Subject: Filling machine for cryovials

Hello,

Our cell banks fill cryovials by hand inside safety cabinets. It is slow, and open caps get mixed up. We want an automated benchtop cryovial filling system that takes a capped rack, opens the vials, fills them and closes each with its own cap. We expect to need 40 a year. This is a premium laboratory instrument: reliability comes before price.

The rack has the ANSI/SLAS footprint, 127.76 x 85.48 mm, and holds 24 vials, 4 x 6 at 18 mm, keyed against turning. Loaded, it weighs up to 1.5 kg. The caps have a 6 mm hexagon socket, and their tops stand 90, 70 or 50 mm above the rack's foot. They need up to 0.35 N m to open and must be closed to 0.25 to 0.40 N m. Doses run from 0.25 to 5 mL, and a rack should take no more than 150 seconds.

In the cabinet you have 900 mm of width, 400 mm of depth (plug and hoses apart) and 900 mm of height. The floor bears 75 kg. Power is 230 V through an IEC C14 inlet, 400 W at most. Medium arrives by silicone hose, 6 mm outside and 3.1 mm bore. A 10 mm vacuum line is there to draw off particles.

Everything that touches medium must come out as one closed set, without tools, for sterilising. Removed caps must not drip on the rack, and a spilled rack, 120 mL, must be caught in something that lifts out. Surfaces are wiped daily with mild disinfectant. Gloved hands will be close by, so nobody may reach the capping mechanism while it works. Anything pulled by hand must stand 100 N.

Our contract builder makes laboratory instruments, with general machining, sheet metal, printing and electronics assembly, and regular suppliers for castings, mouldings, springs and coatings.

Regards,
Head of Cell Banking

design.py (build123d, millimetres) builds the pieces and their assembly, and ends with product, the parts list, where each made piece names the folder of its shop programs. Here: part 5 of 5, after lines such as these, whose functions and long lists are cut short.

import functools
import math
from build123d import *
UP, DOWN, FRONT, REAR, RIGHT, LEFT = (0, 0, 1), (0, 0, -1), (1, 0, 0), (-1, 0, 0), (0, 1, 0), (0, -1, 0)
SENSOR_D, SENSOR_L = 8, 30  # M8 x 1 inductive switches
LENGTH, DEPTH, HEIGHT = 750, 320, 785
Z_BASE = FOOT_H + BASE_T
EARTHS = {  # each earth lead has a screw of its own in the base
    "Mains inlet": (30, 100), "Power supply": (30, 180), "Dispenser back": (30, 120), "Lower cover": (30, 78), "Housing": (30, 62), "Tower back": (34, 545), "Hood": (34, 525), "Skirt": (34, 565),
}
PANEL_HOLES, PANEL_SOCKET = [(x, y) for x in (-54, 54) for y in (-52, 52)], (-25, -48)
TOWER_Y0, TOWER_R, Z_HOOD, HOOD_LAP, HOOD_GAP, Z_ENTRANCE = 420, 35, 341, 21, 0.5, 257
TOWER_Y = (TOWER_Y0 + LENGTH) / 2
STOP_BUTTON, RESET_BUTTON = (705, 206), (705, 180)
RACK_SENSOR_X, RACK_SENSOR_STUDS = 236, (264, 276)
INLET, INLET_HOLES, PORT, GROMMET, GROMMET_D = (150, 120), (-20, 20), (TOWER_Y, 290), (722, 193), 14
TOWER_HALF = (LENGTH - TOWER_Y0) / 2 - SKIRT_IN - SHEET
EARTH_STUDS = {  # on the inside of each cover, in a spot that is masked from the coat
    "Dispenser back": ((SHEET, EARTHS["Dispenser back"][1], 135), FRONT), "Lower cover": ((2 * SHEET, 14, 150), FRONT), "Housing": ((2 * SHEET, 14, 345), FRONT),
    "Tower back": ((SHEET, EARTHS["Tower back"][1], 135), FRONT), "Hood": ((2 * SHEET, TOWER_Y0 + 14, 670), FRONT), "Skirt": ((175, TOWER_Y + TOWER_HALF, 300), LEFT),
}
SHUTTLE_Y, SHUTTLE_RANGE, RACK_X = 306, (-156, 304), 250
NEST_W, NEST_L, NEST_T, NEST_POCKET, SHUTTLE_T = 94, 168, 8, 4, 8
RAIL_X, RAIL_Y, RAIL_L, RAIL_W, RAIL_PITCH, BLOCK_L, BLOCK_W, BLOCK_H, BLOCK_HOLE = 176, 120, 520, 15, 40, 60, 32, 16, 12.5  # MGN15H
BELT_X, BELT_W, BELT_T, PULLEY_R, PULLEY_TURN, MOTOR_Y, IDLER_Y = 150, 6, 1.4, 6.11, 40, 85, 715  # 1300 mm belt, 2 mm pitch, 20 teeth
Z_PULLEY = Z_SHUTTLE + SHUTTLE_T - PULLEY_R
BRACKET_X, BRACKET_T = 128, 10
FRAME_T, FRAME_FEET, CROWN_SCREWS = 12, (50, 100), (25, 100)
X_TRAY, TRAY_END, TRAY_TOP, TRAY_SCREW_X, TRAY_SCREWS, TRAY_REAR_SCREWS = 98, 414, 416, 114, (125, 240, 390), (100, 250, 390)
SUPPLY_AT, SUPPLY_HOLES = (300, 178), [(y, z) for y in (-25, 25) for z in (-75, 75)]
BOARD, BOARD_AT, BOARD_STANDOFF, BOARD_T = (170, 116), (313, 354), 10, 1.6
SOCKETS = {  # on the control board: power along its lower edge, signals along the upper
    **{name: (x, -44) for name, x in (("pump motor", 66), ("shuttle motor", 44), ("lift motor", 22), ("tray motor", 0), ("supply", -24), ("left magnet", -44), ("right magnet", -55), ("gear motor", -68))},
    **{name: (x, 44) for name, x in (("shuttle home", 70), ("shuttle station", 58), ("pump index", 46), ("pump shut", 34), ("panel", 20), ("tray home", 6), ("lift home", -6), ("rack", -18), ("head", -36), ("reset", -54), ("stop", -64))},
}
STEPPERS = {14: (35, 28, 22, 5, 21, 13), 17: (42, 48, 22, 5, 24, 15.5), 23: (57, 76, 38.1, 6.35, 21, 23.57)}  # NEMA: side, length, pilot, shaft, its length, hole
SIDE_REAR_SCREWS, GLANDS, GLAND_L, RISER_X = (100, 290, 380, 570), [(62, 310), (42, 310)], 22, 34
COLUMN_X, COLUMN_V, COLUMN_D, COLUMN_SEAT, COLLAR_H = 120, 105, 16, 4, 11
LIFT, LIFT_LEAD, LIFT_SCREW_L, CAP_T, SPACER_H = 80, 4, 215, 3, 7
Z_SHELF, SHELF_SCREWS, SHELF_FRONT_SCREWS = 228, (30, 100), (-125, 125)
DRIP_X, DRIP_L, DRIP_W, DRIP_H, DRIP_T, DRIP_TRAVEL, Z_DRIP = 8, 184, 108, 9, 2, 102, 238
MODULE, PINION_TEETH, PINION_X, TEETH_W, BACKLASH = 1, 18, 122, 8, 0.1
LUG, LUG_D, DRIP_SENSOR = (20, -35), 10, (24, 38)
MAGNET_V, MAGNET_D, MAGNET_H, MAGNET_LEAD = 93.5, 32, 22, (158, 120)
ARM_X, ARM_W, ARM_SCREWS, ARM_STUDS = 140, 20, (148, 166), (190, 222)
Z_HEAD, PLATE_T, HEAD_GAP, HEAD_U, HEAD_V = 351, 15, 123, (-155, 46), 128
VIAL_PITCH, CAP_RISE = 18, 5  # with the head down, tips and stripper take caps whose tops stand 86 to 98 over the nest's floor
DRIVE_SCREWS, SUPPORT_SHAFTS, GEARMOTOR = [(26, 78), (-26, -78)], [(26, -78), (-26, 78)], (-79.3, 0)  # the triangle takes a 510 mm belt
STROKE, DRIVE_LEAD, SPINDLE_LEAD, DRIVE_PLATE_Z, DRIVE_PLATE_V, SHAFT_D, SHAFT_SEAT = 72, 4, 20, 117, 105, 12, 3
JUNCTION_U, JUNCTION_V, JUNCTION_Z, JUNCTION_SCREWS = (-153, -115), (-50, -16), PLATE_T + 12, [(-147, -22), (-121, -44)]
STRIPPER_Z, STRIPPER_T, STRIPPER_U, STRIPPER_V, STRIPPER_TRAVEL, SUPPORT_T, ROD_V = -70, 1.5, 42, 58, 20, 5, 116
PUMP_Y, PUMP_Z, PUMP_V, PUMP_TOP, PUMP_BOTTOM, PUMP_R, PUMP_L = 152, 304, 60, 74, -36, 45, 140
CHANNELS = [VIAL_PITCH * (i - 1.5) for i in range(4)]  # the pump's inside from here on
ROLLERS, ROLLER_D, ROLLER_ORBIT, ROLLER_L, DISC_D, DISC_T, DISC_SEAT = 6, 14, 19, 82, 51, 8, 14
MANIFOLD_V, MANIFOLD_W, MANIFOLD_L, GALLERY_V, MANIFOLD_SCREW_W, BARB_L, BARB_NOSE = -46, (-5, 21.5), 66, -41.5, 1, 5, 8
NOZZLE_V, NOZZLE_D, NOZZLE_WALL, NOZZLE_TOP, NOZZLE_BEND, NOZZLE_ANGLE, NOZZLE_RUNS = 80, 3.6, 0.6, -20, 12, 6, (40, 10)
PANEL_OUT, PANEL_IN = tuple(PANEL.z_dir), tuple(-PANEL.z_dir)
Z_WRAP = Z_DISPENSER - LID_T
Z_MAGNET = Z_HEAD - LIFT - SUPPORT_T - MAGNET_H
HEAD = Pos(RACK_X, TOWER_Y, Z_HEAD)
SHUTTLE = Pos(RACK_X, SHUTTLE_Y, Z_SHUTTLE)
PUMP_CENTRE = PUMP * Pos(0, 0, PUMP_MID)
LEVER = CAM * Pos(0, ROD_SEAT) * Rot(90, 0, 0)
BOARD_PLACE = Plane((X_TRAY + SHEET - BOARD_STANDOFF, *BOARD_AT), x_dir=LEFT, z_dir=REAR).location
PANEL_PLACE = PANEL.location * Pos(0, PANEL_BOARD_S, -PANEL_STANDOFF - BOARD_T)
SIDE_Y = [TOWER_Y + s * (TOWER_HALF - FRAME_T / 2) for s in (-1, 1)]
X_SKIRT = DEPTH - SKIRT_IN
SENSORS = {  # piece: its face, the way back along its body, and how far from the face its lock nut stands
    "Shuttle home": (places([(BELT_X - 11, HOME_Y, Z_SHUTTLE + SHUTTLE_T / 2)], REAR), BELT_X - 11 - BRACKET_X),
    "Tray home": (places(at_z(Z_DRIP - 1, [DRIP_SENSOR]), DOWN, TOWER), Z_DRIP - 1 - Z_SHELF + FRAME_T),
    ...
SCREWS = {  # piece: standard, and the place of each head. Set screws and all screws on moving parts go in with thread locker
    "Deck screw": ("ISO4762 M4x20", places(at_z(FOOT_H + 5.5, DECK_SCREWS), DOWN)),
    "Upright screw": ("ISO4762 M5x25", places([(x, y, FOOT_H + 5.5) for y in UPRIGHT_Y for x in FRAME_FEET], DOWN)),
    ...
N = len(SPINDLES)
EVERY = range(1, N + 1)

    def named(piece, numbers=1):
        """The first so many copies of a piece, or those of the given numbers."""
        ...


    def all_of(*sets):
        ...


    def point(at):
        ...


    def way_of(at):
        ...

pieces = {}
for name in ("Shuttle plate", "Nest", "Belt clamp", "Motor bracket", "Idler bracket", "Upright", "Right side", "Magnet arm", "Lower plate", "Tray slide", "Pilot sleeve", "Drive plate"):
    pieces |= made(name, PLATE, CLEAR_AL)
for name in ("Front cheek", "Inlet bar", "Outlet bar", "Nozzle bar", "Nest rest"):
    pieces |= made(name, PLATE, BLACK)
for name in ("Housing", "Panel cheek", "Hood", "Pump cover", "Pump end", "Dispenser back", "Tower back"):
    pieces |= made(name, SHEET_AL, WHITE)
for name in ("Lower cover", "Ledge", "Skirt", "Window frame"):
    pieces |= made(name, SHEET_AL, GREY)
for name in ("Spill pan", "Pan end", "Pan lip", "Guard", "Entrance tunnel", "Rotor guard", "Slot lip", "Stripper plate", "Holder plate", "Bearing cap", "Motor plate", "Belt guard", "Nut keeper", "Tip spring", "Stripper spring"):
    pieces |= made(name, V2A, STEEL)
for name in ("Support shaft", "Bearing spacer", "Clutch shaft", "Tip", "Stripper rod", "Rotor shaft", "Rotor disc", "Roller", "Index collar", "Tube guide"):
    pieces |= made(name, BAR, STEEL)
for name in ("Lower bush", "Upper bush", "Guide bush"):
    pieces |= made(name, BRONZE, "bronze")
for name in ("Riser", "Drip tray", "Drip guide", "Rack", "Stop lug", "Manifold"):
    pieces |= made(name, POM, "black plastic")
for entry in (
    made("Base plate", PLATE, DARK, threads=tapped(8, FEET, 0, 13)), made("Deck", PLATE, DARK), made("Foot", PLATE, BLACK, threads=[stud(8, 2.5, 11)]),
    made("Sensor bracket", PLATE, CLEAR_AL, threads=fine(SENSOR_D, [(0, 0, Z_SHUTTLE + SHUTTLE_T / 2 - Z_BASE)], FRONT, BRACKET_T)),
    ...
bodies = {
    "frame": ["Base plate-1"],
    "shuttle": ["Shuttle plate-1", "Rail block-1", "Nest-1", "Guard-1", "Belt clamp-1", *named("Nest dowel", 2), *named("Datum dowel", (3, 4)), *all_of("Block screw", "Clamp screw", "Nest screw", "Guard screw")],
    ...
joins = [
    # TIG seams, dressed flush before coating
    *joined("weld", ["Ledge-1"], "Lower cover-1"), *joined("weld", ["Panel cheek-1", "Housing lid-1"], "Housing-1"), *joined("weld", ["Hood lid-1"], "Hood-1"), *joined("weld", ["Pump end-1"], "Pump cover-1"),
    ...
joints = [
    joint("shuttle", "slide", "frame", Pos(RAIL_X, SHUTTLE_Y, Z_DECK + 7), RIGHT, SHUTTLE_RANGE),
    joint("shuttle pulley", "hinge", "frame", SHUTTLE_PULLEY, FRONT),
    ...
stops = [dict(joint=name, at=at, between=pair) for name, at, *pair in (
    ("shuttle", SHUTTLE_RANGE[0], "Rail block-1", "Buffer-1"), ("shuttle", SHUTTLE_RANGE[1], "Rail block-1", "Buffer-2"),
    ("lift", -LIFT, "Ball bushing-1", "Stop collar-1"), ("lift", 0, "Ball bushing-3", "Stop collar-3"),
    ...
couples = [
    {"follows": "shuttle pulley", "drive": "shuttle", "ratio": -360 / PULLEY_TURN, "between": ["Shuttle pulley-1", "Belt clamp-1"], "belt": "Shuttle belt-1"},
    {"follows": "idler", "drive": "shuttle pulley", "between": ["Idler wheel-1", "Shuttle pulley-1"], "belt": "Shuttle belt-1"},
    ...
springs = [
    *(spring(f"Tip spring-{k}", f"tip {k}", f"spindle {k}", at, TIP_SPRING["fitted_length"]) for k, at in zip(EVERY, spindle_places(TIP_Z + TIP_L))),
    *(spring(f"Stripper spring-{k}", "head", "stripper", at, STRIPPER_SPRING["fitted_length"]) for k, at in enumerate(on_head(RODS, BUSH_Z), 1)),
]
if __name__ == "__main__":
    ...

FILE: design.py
    # Supply rails
    #   230 V, 1.6 A     mains inlet (switch, 4 A fuse, filter) to the power supply; earth to a screw of its own in the base, and from others to the supply and to each cover
    #   24 V, 10 A       power supply to J1 and fuse F1, which feeds the motors alone
    #   24 V motors      behind relays K1 and K2 in series, whose coils run through the stop button: the four stepper drivers and the bridge.
    #                    K1 charges the rail through a resistor, K2 then bridges that, and the controller reads back the voltage behind each
    #   24 V, 1.1 A      from J1 through resettable fuse F2: sensors, magnets, relay coils and the 5 V converter
    #   5 V, 1 A         converter U1: controller, encoder and panel board
    # Drivers and inputs of the control board; each has the cable that leaves the socket of its name
    #   pump motor 2 A: A1, J2      shuttle motor 1.5 A: A2, J3      lift motor 2 A: A3, J4      tray motor 0.7 A: A4, J5
    #   the drivers bear 3 A, lower their current at rest, and report stall and heat; the pump's is enabled by the pump shut switch alone
    #   gear motor 6.3 A: bridge Q3 to Q6, chopped at 8 A by shunt, amplifier U6 and comparator U3, J6, through the head's junction box
    #   its encoder and both plate limits, which read as reached if a wire breaks: J7, likewise
    #   magnets 0.17 A each: Q1, J8 and J9      shuttle home J10, pump index J11, pump shut J12, tray home J13, lift home J14, rack J15
    #   shuttle station J20: the head goes down only while it is made
    #   stop button J16 (Micro-Fit), reset button J17 (PH), panel board J18. The lift screw locks itself, so there is no brake.

    def run(d, corners, body="frame"):
        """Straight runs from corner to corner, with bends of 3.2 diameters."""
        points = [Vector(c) for c in corners]
        ways = [(b - a).normalized() for a, b in zip(points, points[1:])]
        through = [(points[0], ways[0])]
        for p, before, after in zip(points[1:], ways, ways[1:]):
            leg = 3.2 * d * math.tan(math.radians(before.get_angle(after)) / 2)
            through += [(p - before * leg, before), (p + after * leg, after)]
        return [[body, [round(a, 2) for a in p], [round(a, 3) for a in way]] for p, way in (*through, (points[-1], ways[-1]))]

    def route(start, *moves):
        """Corners from a start; each move sets one or more of x, y and z."""
        corners = [dict(zip("xyz", start))]
        for move in moves:
            corners.append(corners[-1] | move)
        return [tuple(c.values()) for c in corners]

    to_x, to_y, to_z = (functools.partial(lambda axis, value: {axis: value}, axis) for axis in "xyz")

    def cable(d, start, *moves, finish="grey rubber", body="frame", then=()):
        return {"d": d, "finish": finish, "through": run(d, route(start, *moves), body) + list(then)}

    def socket(name, pin=0):
        return point(BOARD_PLACE * Pos(SOCKETS[name][0] + pin, SOCKETS[name][1], BOARD_T))

    def tail(name, k=0):
        return point(SENSORS[name][0][k] * Pos(0, 0, SENSOR_L))

    def lead(d, name, lane, *moves, **more):
        return cable(d, socket(name), to_x(lane), *moves, **more)

    def to_sensor(name, *axes):
        return [{axis: tail(name)["xyz".index(axis)]} for axis in axes]

    def to_head(d, name, gland, v, *moves):
        """A gland grips it; the free length from there to the junction box takes up the lift."""
        loop = [["head", point(HEAD * Pos(JUNCTION_U[0], v, JUNCTION_Z)), list(FRONT)]]
        return lead(d, name, gland[0], *moves, to_y(SIDE_Y[0] + FRAME_T / 2 + GLAND_L), finish="black rubber", then=loop)

    def earth(start, *moves):
        return cable(2.5, start, *moves, finish="green plastic")

    def from_stud(cover, way=DOWN):
        at, inward = EARTH_STUDS[cover]
        return tuple(Vector(at) + Vector(inward) * 1.3 + Vector(way) * 5)

    def to_screw(name, side):
        """Into line with an earth screw, down to the base, and from one side to its terminal."""
        x, y = EARTHS[name]
        return [to_y(y), to_z(Z_EARTH), to_x(x + 5 * side[0]) | to_y(y + 5 * side[1])]

    X_TERMINAL, Z_TERMINAL, X_INLET, Z_EARTH = X_TRAY - 18, SUPPLY_AT[1] + 99, 45, Z_BASE + 1.3
    X_MOTOR, Y_CROWN_HOLE, Z_BOX = RACK_X + GEARMOTOR[0], TOWER_Y - COLUMN_V, Z_HEAD + JUNCTION_Z
    PANEL_END, PANEL_BEND = (dict(zip("xyz", point(PANEL_PLACE * Pos(*PANEL_SOCKET, -back)))) for back in (0, 32))
    BUTTON_TAILS = [{"x": X_SKIRT - 36, "y": at[0], "z": at[1]} for at in (STOP_BUTTON, RESET_BUTTON)]
    cables = [
        cable(2.5, (X_INLET, INLET[0] - 7, INLET[1] + 10), to_x(60), to_y(272), to_z(Z_TERMINAL), to_x(X_TERMINAL), finish="brown plastic"),
        cable(2.5, (X_INLET, INLET[0] + 7, INLET[1] + 18), to_x(60), to_y(262), to_z(Z_TERMINAL), to_x(X_TERMINAL), finish="blue plastic"),
        earth((X_INLET, INLET[0], INLET[1] - 12), to_x(58), *to_screw("Mains inlet", FRONT)),
        earth((X_TERMINAL, 282, Z_TERMINAL), to_x(60), to_z(INLET[1] + 2), *to_screw("Power supply", FRONT)),
        *(earth(from_stud(cover), to_z(110), to_x(14) | to_z(90), *to_screw(cover, REAR)[1:]) for cover in ("Dispenser back", "Tower back")),
        earth(from_stud("Lower cover"), to_z(120), to_x(48), *to_screw("Lower cover", FRONT)),
        earth(from_stud("Housing"), to_z(195), to_x(EARTHS["Housing"][0]), to_y(44), *to_screw("Housing", LEFT)[1:]),
        earth(from_stud("Hood"), to_z(640), to_x(EARTHS["Hood"][0]), to_y(Y_CROWN_HOLE + 7), *to_screw("Hood", LEFT)[1:]),
        earth(from_stud("Skirt", REAR), to_x(140), to_y(TOWER_Y + 138), to_x(45), to_y(TOWER_Y + COLUMN_V), to_z(Z_EARTH), to_y(650), to_x(EARTHS["Skirt"][0]) | to_y(610), to_screw("Skirt", RIGHT)[-1]),
        *(cable(3.2, socket("supply", pin), to_x(60), to_z(Z_TERMINAL), to_x(X_TERMINAL), finish=colour) for pin, colour in ((-2.54, "red plastic"), (2.54, "black plastic"))),
        lead(5, "pump motor", 58, to_y(PUMP_Y + STEPPERS[23][0] / 2)),
        lead(5, "shuttle motor", 50, to_z(190), to_y(MOTOR_Y), to_x(BRACKET_X - 40), to_z(Z_PULLEY + STEPPERS[17][0] / 2)),
        lead(5, "lift motor", 46, to_z(260), to_y(TOWER_Y0), to_x(RISER_X - 2) | to_y(TOWER_Y0 + 35), to_y(Y_CROWN_HOLE), to_z(735), to_y(TOWER_Y), to_x(COLUMN_X - STEPPERS[23][0] / 2)),
        lead(4, "tray motor", 52, to_z(195), to_y(TOWER_Y), to_x(PINION_X - STEPPERS[14][0] / 2)),
        to_head(6, "gear motor", GLANDS[0], -42),
        to_head(5, "head", GLANDS[1], -26, to_z(GLANDS[1][1])),

        *(cable(1.6, socket(name, pin), to_x(60), to_z(level - pin), to_y(TOWER_Y + s * MAGNET_LEAD[1]), to_x(MAGNET_LEAD[0] + pin), to_z(Z_SHELF + 7 - pin),
                to_y(TOWER_Y + s * (MAGNET_V + ARM_W / 2 + 1.5)), to_x(RACK_X + pin), to_z(Z_MAGNET), finish=colour)
          for name, s, level in (("left magnet", -1, 180), ("right magnet", 1, 188)) for pin, colour in ((-1.25, "red plastic"), (1.25, "black plastic"))),
        lead(3, "shuttle home", 28, to_z(170), *to_sensor("Shuttle home", "y"), to_x(80), *to_sensor("Shuttle home", "z", "x")),
        lead(3, "shuttle station", 44, to_z(160), *to_sensor("Shuttle station", "y"), to_x(80), *to_sensor("Shuttle station", "z", "x")),
        lead(3, "pump index", 34, to_z(200), *to_sensor("Pump index", "y", "x", "z")),
        lead(3, "pump shut", 40, *to_sensor("Pump shut", "z", "y", "x")),
        lead(3, "tray home", DRIP_SENSOR[0], to_z(170), *to_sensor("Tray home", "y", "z")),
        lead(3, "lift home", 38, to_z(286), to_y(TOWER_Y0), to_x(RISER_X - 10) | to_y(TOWER_Y0 + 35), to_y(Y_CROWN_HOLE), to_z(650), *to_sensor("Lift home", "y", "x", "z")),
        lead(3, "rack", 24, to_z(272), to_y(TOWER_Y0 + 28), to_x(180), to_x(205) | to_y(TOWER_Y - TOWER_HALF + 5), to_x(RACK_SENSOR_X - 10)),
        *(lead(3, name, 30, to_z(GROMMET[1] + rise), to_y(GROMMET[0]), to_x(X_SKIRT - 66), bend, to_x(X_SKIRT - 18)) for name, rise, bend in zip(("stop", "reset"), (2, -2), BUTTON_TAILS)),
        lead(3.5, "panel", 68, to_z(Z_WRAP - 7), to_x(PANEL_BEND["x"]), PANEL_BEND, PANEL_END),
        cable(6, (X_MOTOR, TOWER_Y - 20, Z_BOX), to_y(TOWER_Y - 42), to_x(RACK_X + JUNCTION_U[1]), finish="black rubber", body="head"),
        cable(3, (X_MOTOR - 20, TOWER_Y, Z_BOX + 32), to_x(X_MOTOR - 33), to_y(TOWER_Y - 25), to_x(COLUMN_X - 4), to_z(Z_BOX + 12), body="head"),
        cable(3, tail("Plate limit", 0), to_y(TOWER_Y + 99), to_x(160), to_x(140) | to_y(TOWER_Y + 79), to_x(88), to_y(TOWER_Y - 40), to_x(110), to_z(Z_BOX + 12), body="head"),
        cable(3, tail("Plate limit", 1), to_y(TOWER_Y + 99), to_x(160), to_x(140) | to_y(TOWER_Y + 79), to_x(88), to_y(TOWER_Y + 40), to_x(104) | to_y(TOWER_Y + 15) | to_z(Z_BOX), to_y(TOWER_Y + JUNCTION_V[1]), body="head"),
    ]

    # Order of assembly

    def put(copies, way=None, travel=40):
        copies = [copies] if isinstance(copies, str) else copies
        return {"put": copies, **({"from": list(way), "travel": travel} if way else {})}

    def screwed(*sets):
        """One step for the screws of each set that go in the same way."""
        steps = {}
        for name in sets:
            standard, heads = SCREWS[name]
            for copy, at in zip(all_of(name), heads):
                steps.setdefault((name, tuple(way_of(at))), put([], way_of(at), float(standard.split("x")[1]) + 20))["put"].append(copy)
        return list(steps.values())

    def group(name, steps, way, travel):
        return [{"group": name, "steps": steps}, put("@" + name, way, travel)]

    def bearing(name, k, way):
        return put([f"{name} outer ring-{k}", f"{name} inner ring-{k}"], way, 25)

    def sensor(name, nuts):
        way = way_of(SENSORS[name][0][0])
        return [put(named(f"{name} sensor", len(nuts)), way, 35), put(named("Lock nut", nuts), way, 25)]

    def laid(copies, how):
        return {"put": copies, "in_place": how}

    def earthed(cover):
        k, inward = list(EARTH_STUDS).index(cover) + 1, EARTH_STUDS[cover][1]
        return [put(f"Earth stud-{k}", -Vector(inward), 15), *(put(f"{piece}-{k}", inward, 15) for piece in ("Lock washer", "Earth terminal", "Earth nut"))]

    def magnet(k):
        return [put(f"Magnet arm-{k}"), put(f"Holding magnet-{k}", UP), put(f"Magnet screw-{k}", DOWN)]

    def large_motor(k, way, travel):
        return group(f"large motor {k}", [put([f"Large motor-{k}", f"Large motor shaft-{k}"]), put(f"Motor hub-{k}", -Vector(way), 20)], way, travel)

    def cartridge(k):
        """A spindle with its clutch and tip is built aside, and passes if it slips at 0.30 to 0.35 N m."""
        return [
            put(f"Clutch shaft-{k}"), put(f"Tip spring-{k}", DOWN, 65), *group(f"tip {k}", [put(f"Tip-{k}"), put(f"Tip ring-{k}", DOWN, 8)], DOWN, 30), put(f"Tip pin-{k}", FRONT, 15), put(f"Wrap spring-{k}", UP, 10),
            *group(f"screw {k}", [put([f"Spindle-{k}", f"Spindle nut-{k}"]), put(f"Drive wheel-{k}", DOWN, 22), put(f"Wheel pin-{k}", FRONT, 15)], UP, 20)]

    head = [
        put("Lower plate-1"), put(named("Lower bush", N + 2), UP), *(bearing("Drive", k, UP) for k in (1, 2)), put(named("Ball bushing", 2), UP), put("Junction box-1", UP), *screwed("Lower bushing screw", "Junction screw"),
        *(put([f"Thrust lower ring-{k}", f"Thrust upper ring-{k}"], UP, 15) for k in EVERY), put(named("Support shaft", 2), UP), *screwed("Lower shaft screw"),
        *group("drive plate", [put("Drive plate-1"), put(named("Guide bush", 2), UP, 50), *(put([f"Drive screw-{k}", f"Drive nut-{k}"], DOWN, 170) for k in (1, 2)), *screwed("Drive nut screw")], UP, 140),
        *(step for k in EVERY for step in group(f"spindle {k}", cartridge(k), UP, 245)), put("Nut keeper-1", UP), *screwed("Keeper screw"),
        put(named("Head web", 2), UP, 130), *screwed("Lower web screw"), *sensor("Plate limit", (4, 5)), put(named("Shim", 2), UP, 50),
        *group("upper plate", [put("Upper plate-1"), put(named("Upper bush", N), DOWN), *(bearing("Drive", k, DOWN) for k in (3, 4)),
                               put(named("Ball bushing", (3, 4)), UP), *screwed("Upper bushing screw"), put("Home post-1", UP)], UP, 80),
        *screwed("Upper web screw", "Upper shaft screw"),
        *group("gearmotor", [put(["Gearmotor-1", "Gearmotor shaft-1"]), put("Motor plate-1", UP), *screwed("Gearmotor screw")], UP, 150), put(named("Washer", (2, 3)), UP), *screwed("Motor plate screw"),
        put(named("Pulley key", 3), FRONT, 6), *(step for k in (3, 2, 1) for step in group(f"pulley {k}", [put(f"Head pulley-{k}"), put(f"Head pulley screw-{k}", FRONT, 12)], UP, 40)), laid(["Head belt-1"], "wound"),
        put(named("Stripper spring", 2), UP, 12), put(named("Stripper rod", 2), UP, 65),
        put("Stripper support-1", DOWN, 100), *screwed("Rod screw"), put("Stripper plate-1", DOWN, 90), *screwed("Stripper screw"),
        put(["Lift screw-1", "Lift nut-1"], UP, 130), *screwed("Lift nut screw"), put(named("Guard post", 3), UP), put("Belt guard-1", UP), *screwed("Belt guard screw"),
    ]
    tube_set = [
        put("Manifold-1"), put("Plug ball-1", REAR, 12), put("Plug ball-2", FRONT, 12), put(named("Barb", 4), RIGHT, 12), put("Barb-5", DOWN, 12),
        *(step for k in range(1, 5) for step in group(f"tube {k}", [
            put(f"Pump tube-{k}"), {"put": [f"Tube stop-{k}"], "along": f"Pump tube-{k}"}, put(f"Ferrule-{k}", LEFT, 10), put(f"Ferrule-{k + 4}", DOWN, 12)], RIGHT, 12)),
        *group("nozzle bar", [put("Nozzle bar-1"), put(named("Nozzle", 4), DOWN, 35)], DOWN, 30),
    ]
    pump = [
        put("Rear cheek-1"), bearing("Rotor", 1, FRONT), put(["Lip seal-1", "Catch pin-1", "Lid key-1"], FRONT), put("Pilot sleeve-1", REAR), *sensor("Pump shut", (7,)),
        *group("rotor", [
            put("Rotor disc-1"), *(bearing("Roller", k, FRONT) for k in range(1, ROLLERS + 1)), put("Rotor shaft-1", FRONT, 90), put(named("Roller", ROLLERS), FRONT, 110),
            *group("front disc", [put("Rotor disc-2"), *(bearing("Roller", k + ROLLERS, REAR) for k in range(1, ROLLERS + 1))], FRONT, 30)], FRONT, 90),
        put("Inlet bar-1", LEFT), put("Outlet bar-1", RIGHT), *screwed("Rear bar screw"), put("Rotor guard-1", DOWN, 50), *screwed("Rotor guard screw"),
        *group("tube set", tube_set, UP, 130), *screwed("Thumb screw"),
        put("Track-1", UP, 60), put("Cam-1", FRONT, 130), put("Lever rod-1", way_of(LEVER), 25), put("Lever grip-1", way_of(LEVER), 40), put(["Plunger-1", "Plunger ball-1"], RIGHT, 30),
        *group("front cheek", [put("Front cheek-1"), bearing("Rotor", 2, REAR), put(["Catch pin-2", "Lid key-2"], REAR)], FRONT, 30), *screwed("Front bar screw"),
        put("Index collar-1", REAR, 30), *screwed("Index screw"), put("Coupling-2", REAR, 20), put("Coupling disc-2", REAR, 10),
    ]
    order = [
        put("Base plate-1"), put(named("Foot", 4), DOWN), put(named("Foot pad", 4), DOWN), put(named("Deck dowel", 2), UP), put("Deck-1", UP), *screwed("Deck screw"),
        *(step for k in (2, 1) for step in group(f"pan {k}", [put(f"Spill pan-{k}"), put(named("Pan end", (2 * k - 1, 2 * k)), UP), *[put("Pan lip-1", UP)] * (k == 1)], UP, 40)), put("Nest rest-1", UP),
        *(put(named(piece, range(len(EARTH_STUDS) + 1, len(EARTH_STUDS) + len(EARTHS) + 1)), UP) for piece in ("Lock washer", "Earth terminal")), *screwed("Rest screw", "Earth screw"), put(named("Datum dowel", 2), UP),
        put(["Rail-1", "Rail block-1"], UP), put([copy for copy in all_of("Rail screw") if copy != "Rail screw-5"], UP), put("Rail screw-5", UP) | {"aside": {"Rail block-1": [0, BLOCK_L, 0]}},
        put(named("Buffer", 2), UP), *screwed("Buffer screw"),
        *group("shuttle motor", [put("Motor bracket-1"), put(["Shuttle motor-1", "Shuttle motor shaft-1"], REAR), *screwed("Shuttle motor screw"), put("Shuttle pulley-1", FRONT), *screwed("Shuttle pulley screw")], UP, 60),
        *group("idler", [put("Idler bracket-1"), put(["Idler axle-1", "Idler wheel-1"], FRONT), put("Washer-1", REAR, 15), *screwed("Idler screw")], UP, 60),
        *group("shuttle home", [put("Sensor bracket-1"), *sensor("Shuttle home", (1,))], UP, 60), *group("shuttle station", [put("Sensor bracket-2"), *sensor("Shuttle station", (8,))], UP, 60), *screwed("Bracket screw"),
        *group("shuttle plate", [put("Shuttle plate-1"), put(named("Nest dowel", 2) + named("Datum dowel", (3, 4)), UP)], UP, 40), *screwed("Block screw"), laid(["Shuttle belt-1"], "wound"), put("Belt clamp-1", UP), *screwed("Clamp screw"),
        put(named("Upright", 2), UP, 60), *screwed("Upright screw"), put("Bulkhead-1", FRONT), *screwed("Bulkhead screw"),
        put(["Left side-1", "Right side-1"], UP, 60), *screwed("Side screw"),
        *group("shelf", [put("Shelf-1"), put(named("Stop dowel", 2), UP),
                         *group("tray motor", [put(["Tray motor-1", "Tray motor shaft-1"]), put("Pinion-1", UP), *screwed("Pinion screw")], DOWN, 40), *screwed("Tray motor screw"), *sensor("Tray home", (2,))], UP, 420), *screwed("Shelf screw"), put(named("Gland", 2), RIGHT, 20),
        *group("electronics", [put("Electronics tray-1"), put(named("Board standoff", 6), FRONT, 20), put(named("Tray nut", 3), FRONT, 10), put(named("Tray nut", (4, 5, 6)), RIGHT, 10), put("Power supply-1", REAR, 110), *screwed("Supply screw"),
                               {"put": ["Control board-1"], "path": [[-15, 0, 0], [0, 0, 125]]}, *screwed("Board screw")], REAR, 140), *screwed("Tray screw"),
        *group("lower cover", [put("Lower cover-1"), put("Ledge-1", FRONT, 60), put(named("Lip nut", 4), REAR, 10), put("Slot lip-1", FRONT), *screwed("Lip screw"), *earthed("Lower cover")], UP, 550), *screwed("Wall screw"), put("Grommet-1", FRONT, 10),
        put("Nest-1", UP), *screwed("Nest screw"), put("Guard-1", LEFT), *screwed("Guard screw"),
        *group("tray slide", [put("Tray slide-1"), put([*named("Tray pin", 2), "Tray magnet-1"], FRONT), put(["Rack-1", "Stop lug-1"], DOWN), *screwed("Rack screw")], UP, 380),
        put("Drip guide-1", FRONT, 200), put("Drip guide-2", FRONT, 200), *screwed("Guide screw"), *group("drip tray", [put("Drip tray-1"), put("Tray magnet-2", REAR)], FRONT, 110),
        *group("left magnet", [*magnet(1), *group("tunnel", [put("Entrance tunnel-1"), put(named("Tunnel stud", 2), DOWN)], DOWN, 40), put(named("Tunnel nut", 2), UP)], UP, 100),
        *group("right magnet", magnet(2), UP, 60), *screwed("Arm screw"),
        put(named("Column", 2), UP, 560), *screwed("Column foot screw"), put(named("Stop collar", 2), UP, 380),
        *group("head", head, UP, 360), put(named("Stop collar", (3, 4)), UP, 150),
        *group("crown", [put("Crown-1"), bearing("Lift", 2, DOWN), bearing("Lift", 1, DOWN), put("Bearing cap-1", DOWN), *screwed("Cap screw"), *sensor("Lift home", (3,))], UP, 70), *screwed("Crown screw", "Column top screw"),
        put("Bearing spacer-1", UP), put("Lift lock nut-1", UP), put("Coupling-1", UP), put("Coupling disc-1", UP), put("Motor stool-1", UP, 60), *large_motor(1, UP, 40), *screwed("Lift motor screw"),
        *group("skirt", [
            put("Skirt-1"), put(named("Window stud", 2), FRONT, 20), put(named("Sensor stud", 2), LEFT, 20), put("Hood nut-1", RIGHT, 10), put("Hood nut-2", LEFT, 10), put("Hood shim-1", LEFT, 10), put("Hood shim-2", RIGHT, 10),
            put("Stop button-1", FRONT), put("Reset button-1", FRONT), put(named("Button nut", 2), REAR), put("Window-1", REAR),
            *group("window frame", [put("Window frame-1"), put(named("Frame nut", 4), REAR, 10)], REAR, 25), put(named("Window nut", 2), REAR, 15), *screwed("Window screw", "Pillar screw"),
            put("Rack sensor-1", RIGHT, 20), put(named("Sensor nut", 2), RIGHT, 10), *earthed("Skirt")], UP, 700), *screwed("Skirt screw"),
        *group("housing", [
            put("Housing-1"), put("Panel cheek-1", UP, 170), put("Housing lid-1", UP), put(named("Panel standoff", 4), PANEL_OUT, 25), *earthed("Housing"),
            *group("panel board", [put("Panel board-1"), put(named("Display spacer", 4), PANEL_OUT, 10), put(["Display-1", *named("Key", 3)], PANEL_OUT, 20),
                                   *screwed("Display screw"), put(named("Display nut", 4), PANEL_OUT, 15)], PANEL_IN, 30), *screwed("Panel screw")], UP, 200),
        *group("pump", pump, FRONT, 160), *screwed("Cheek screw"),
        *group("pump stool", [put("Motor stool-2"), *sensor("Pump index", (6,))], REAR, 170), *large_motor(2, REAR, 140), *screwed("Pump motor screw"),
        *group("pump cover", [put("Pump cover-1"), put("Pump end-1", FRONT)], UP, 120), *screwed("Pump cover screw"),
        put("Holder plate-1", FRONT), put("Holder knob-1", FRONT), put("Tube guide-1", FRONT), *screwed("Holder screw", "Tube guide screw"),
        *group("hood", [put("Hood-1"), put("Hood lid-1", UP), *earthed("Hood")], UP, 450), *screwed("Hood screw"),
        *group("dispenser back", [put("Dispenser back-1"), put(named("Inlet nut", 2), FRONT, 10), *earthed("Dispenser back"), put("Mains inlet-1", REAR, 50), *screwed("Inlet screw")], REAR, 60),
        *group("tower back", [put("Tower back-1"), put("Extraction port-1", REAR), put("Port nut-1", FRONT), *earthed("Tower back")], REAR, 40), *screwed("Back screw"),
        put(named("Riser", 2), REAR, 170),
    ]

    UNDER_HEAD = TOWER_Y - SHUTTLE_Y
    FIRST_ROW = PUMP_Y + NOZZLE_V + 3 - SHUTTLE_Y - 2.5 * VIAL_PITCH
    product = {
        "name": "Fill-It cryovial filling robot",
        "yearly": 40,
        "pieces": pieces, "bodies": bodies, "joins": joins, "joints": joints, "stops": stops, "couples": couples, "springs": springs, "cables": cables, "order": order,
        "followers": [{"joint": "detent", "between": ["Plunger ball-1", "Cam-1"], "toward": -1}],
        "beside": named("Riser", 2),
        "drives": [
            {"joint": "shuttle", "by": ["Shuttle motor-1", "Shuttle motor shaft-1"], "rated": 45, "peak": 70, "speed": 200},
            {"joint": "lift", "by": ["Large motor-1", "Large motor shaft-1"], "rated": 450, "peak": 750, "speed": 30},
            {"joint": "drive plate", "by": ["Gearmotor-1", "Gearmotor shaft-1"], "rated": 4600, "peak": 5800, "speed": 20},
            {"joint": "drip tray", "by": ["Tray motor-1", "Tray motor shaft-1"], "rated": 9, "peak": 12, "speed": 100},
            {"joint": "pump", "by": ["Large motor-2", "Large motor shaft-2"], "rated": 1.0, "peak": 1.3, "speed": 900},
        ],
        "tools": [{"on": "Nest-1", "at": point(SHUTTLE * Pos(0, 0, SHUTTLE_T + NEST_T - NEST_POCKET)), "payload_kg": 1.5}],
        "carries": [{"on": ["Nest-1"], "newtons": 190}],  # the rack, and the springs of all 24 tips
        "show": [
            {"move": {"shuttle": UNDER_HEAD}, "seconds": 0.8}, {"move": {"lift": -LIFT}, "seconds": 0.5}, {"move": {"drive plate": -STROKE, "lift": CAP_RISE - LIFT}, "seconds": 0.7},
            {"move": {"lift": 0}, "seconds": 0.4}, {"move": {"drip tray": DRIP_TRAVEL}, "seconds": 0.3}, {"move": {"shuttle": FIRST_ROW}, "seconds": 0.7},
            {"move": {"shuttle": FIRST_ROW + 5 * VIAL_PITCH, "pump": 1080}, "seconds": 1.2}, {"move": {"shuttle": UNDER_HEAD}, "seconds": 0.6}, {"move": {"drip tray": 0}, "seconds": 0.3},
            {"move": {"lift": CAP_RISE - LIFT}, "seconds": 0.4}, {"move": {"drive plate": 0, "lift": -LIFT}, "seconds": 0.7},
            {"move": {"lift": STRIPPER_TRAVEL - LIFT, "stripper": -STRIPPER_TRAVEL}, "seconds": 0.3}, {"move": {"lift": 0, "stripper": 0}, "seconds": 0.4}, {"move": {"shuttle": 0}, "seconds": 0.7},
        ],
        "spec": {"size": [DEPTH, LENGTH, None], "grams": 67000, "volts": 230, "watts": 320, "loads": [{"joint": "lever", "newtons": 100}],
                 "flows": [{"of": "water", "bar": 0.5, "in": point(PUMP_CENTRE * Pos(GALLERY_V, MANIFOLD_W[0] - BARB_NOSE + 1, CHANNELS[0])),
                            "out": point(PUMP_CENTRE * Pos(NOZZLE_V, NOZZLE_TOP - NOZZLE_RUNS[0], z))} for z in CHANNELS]},
    }
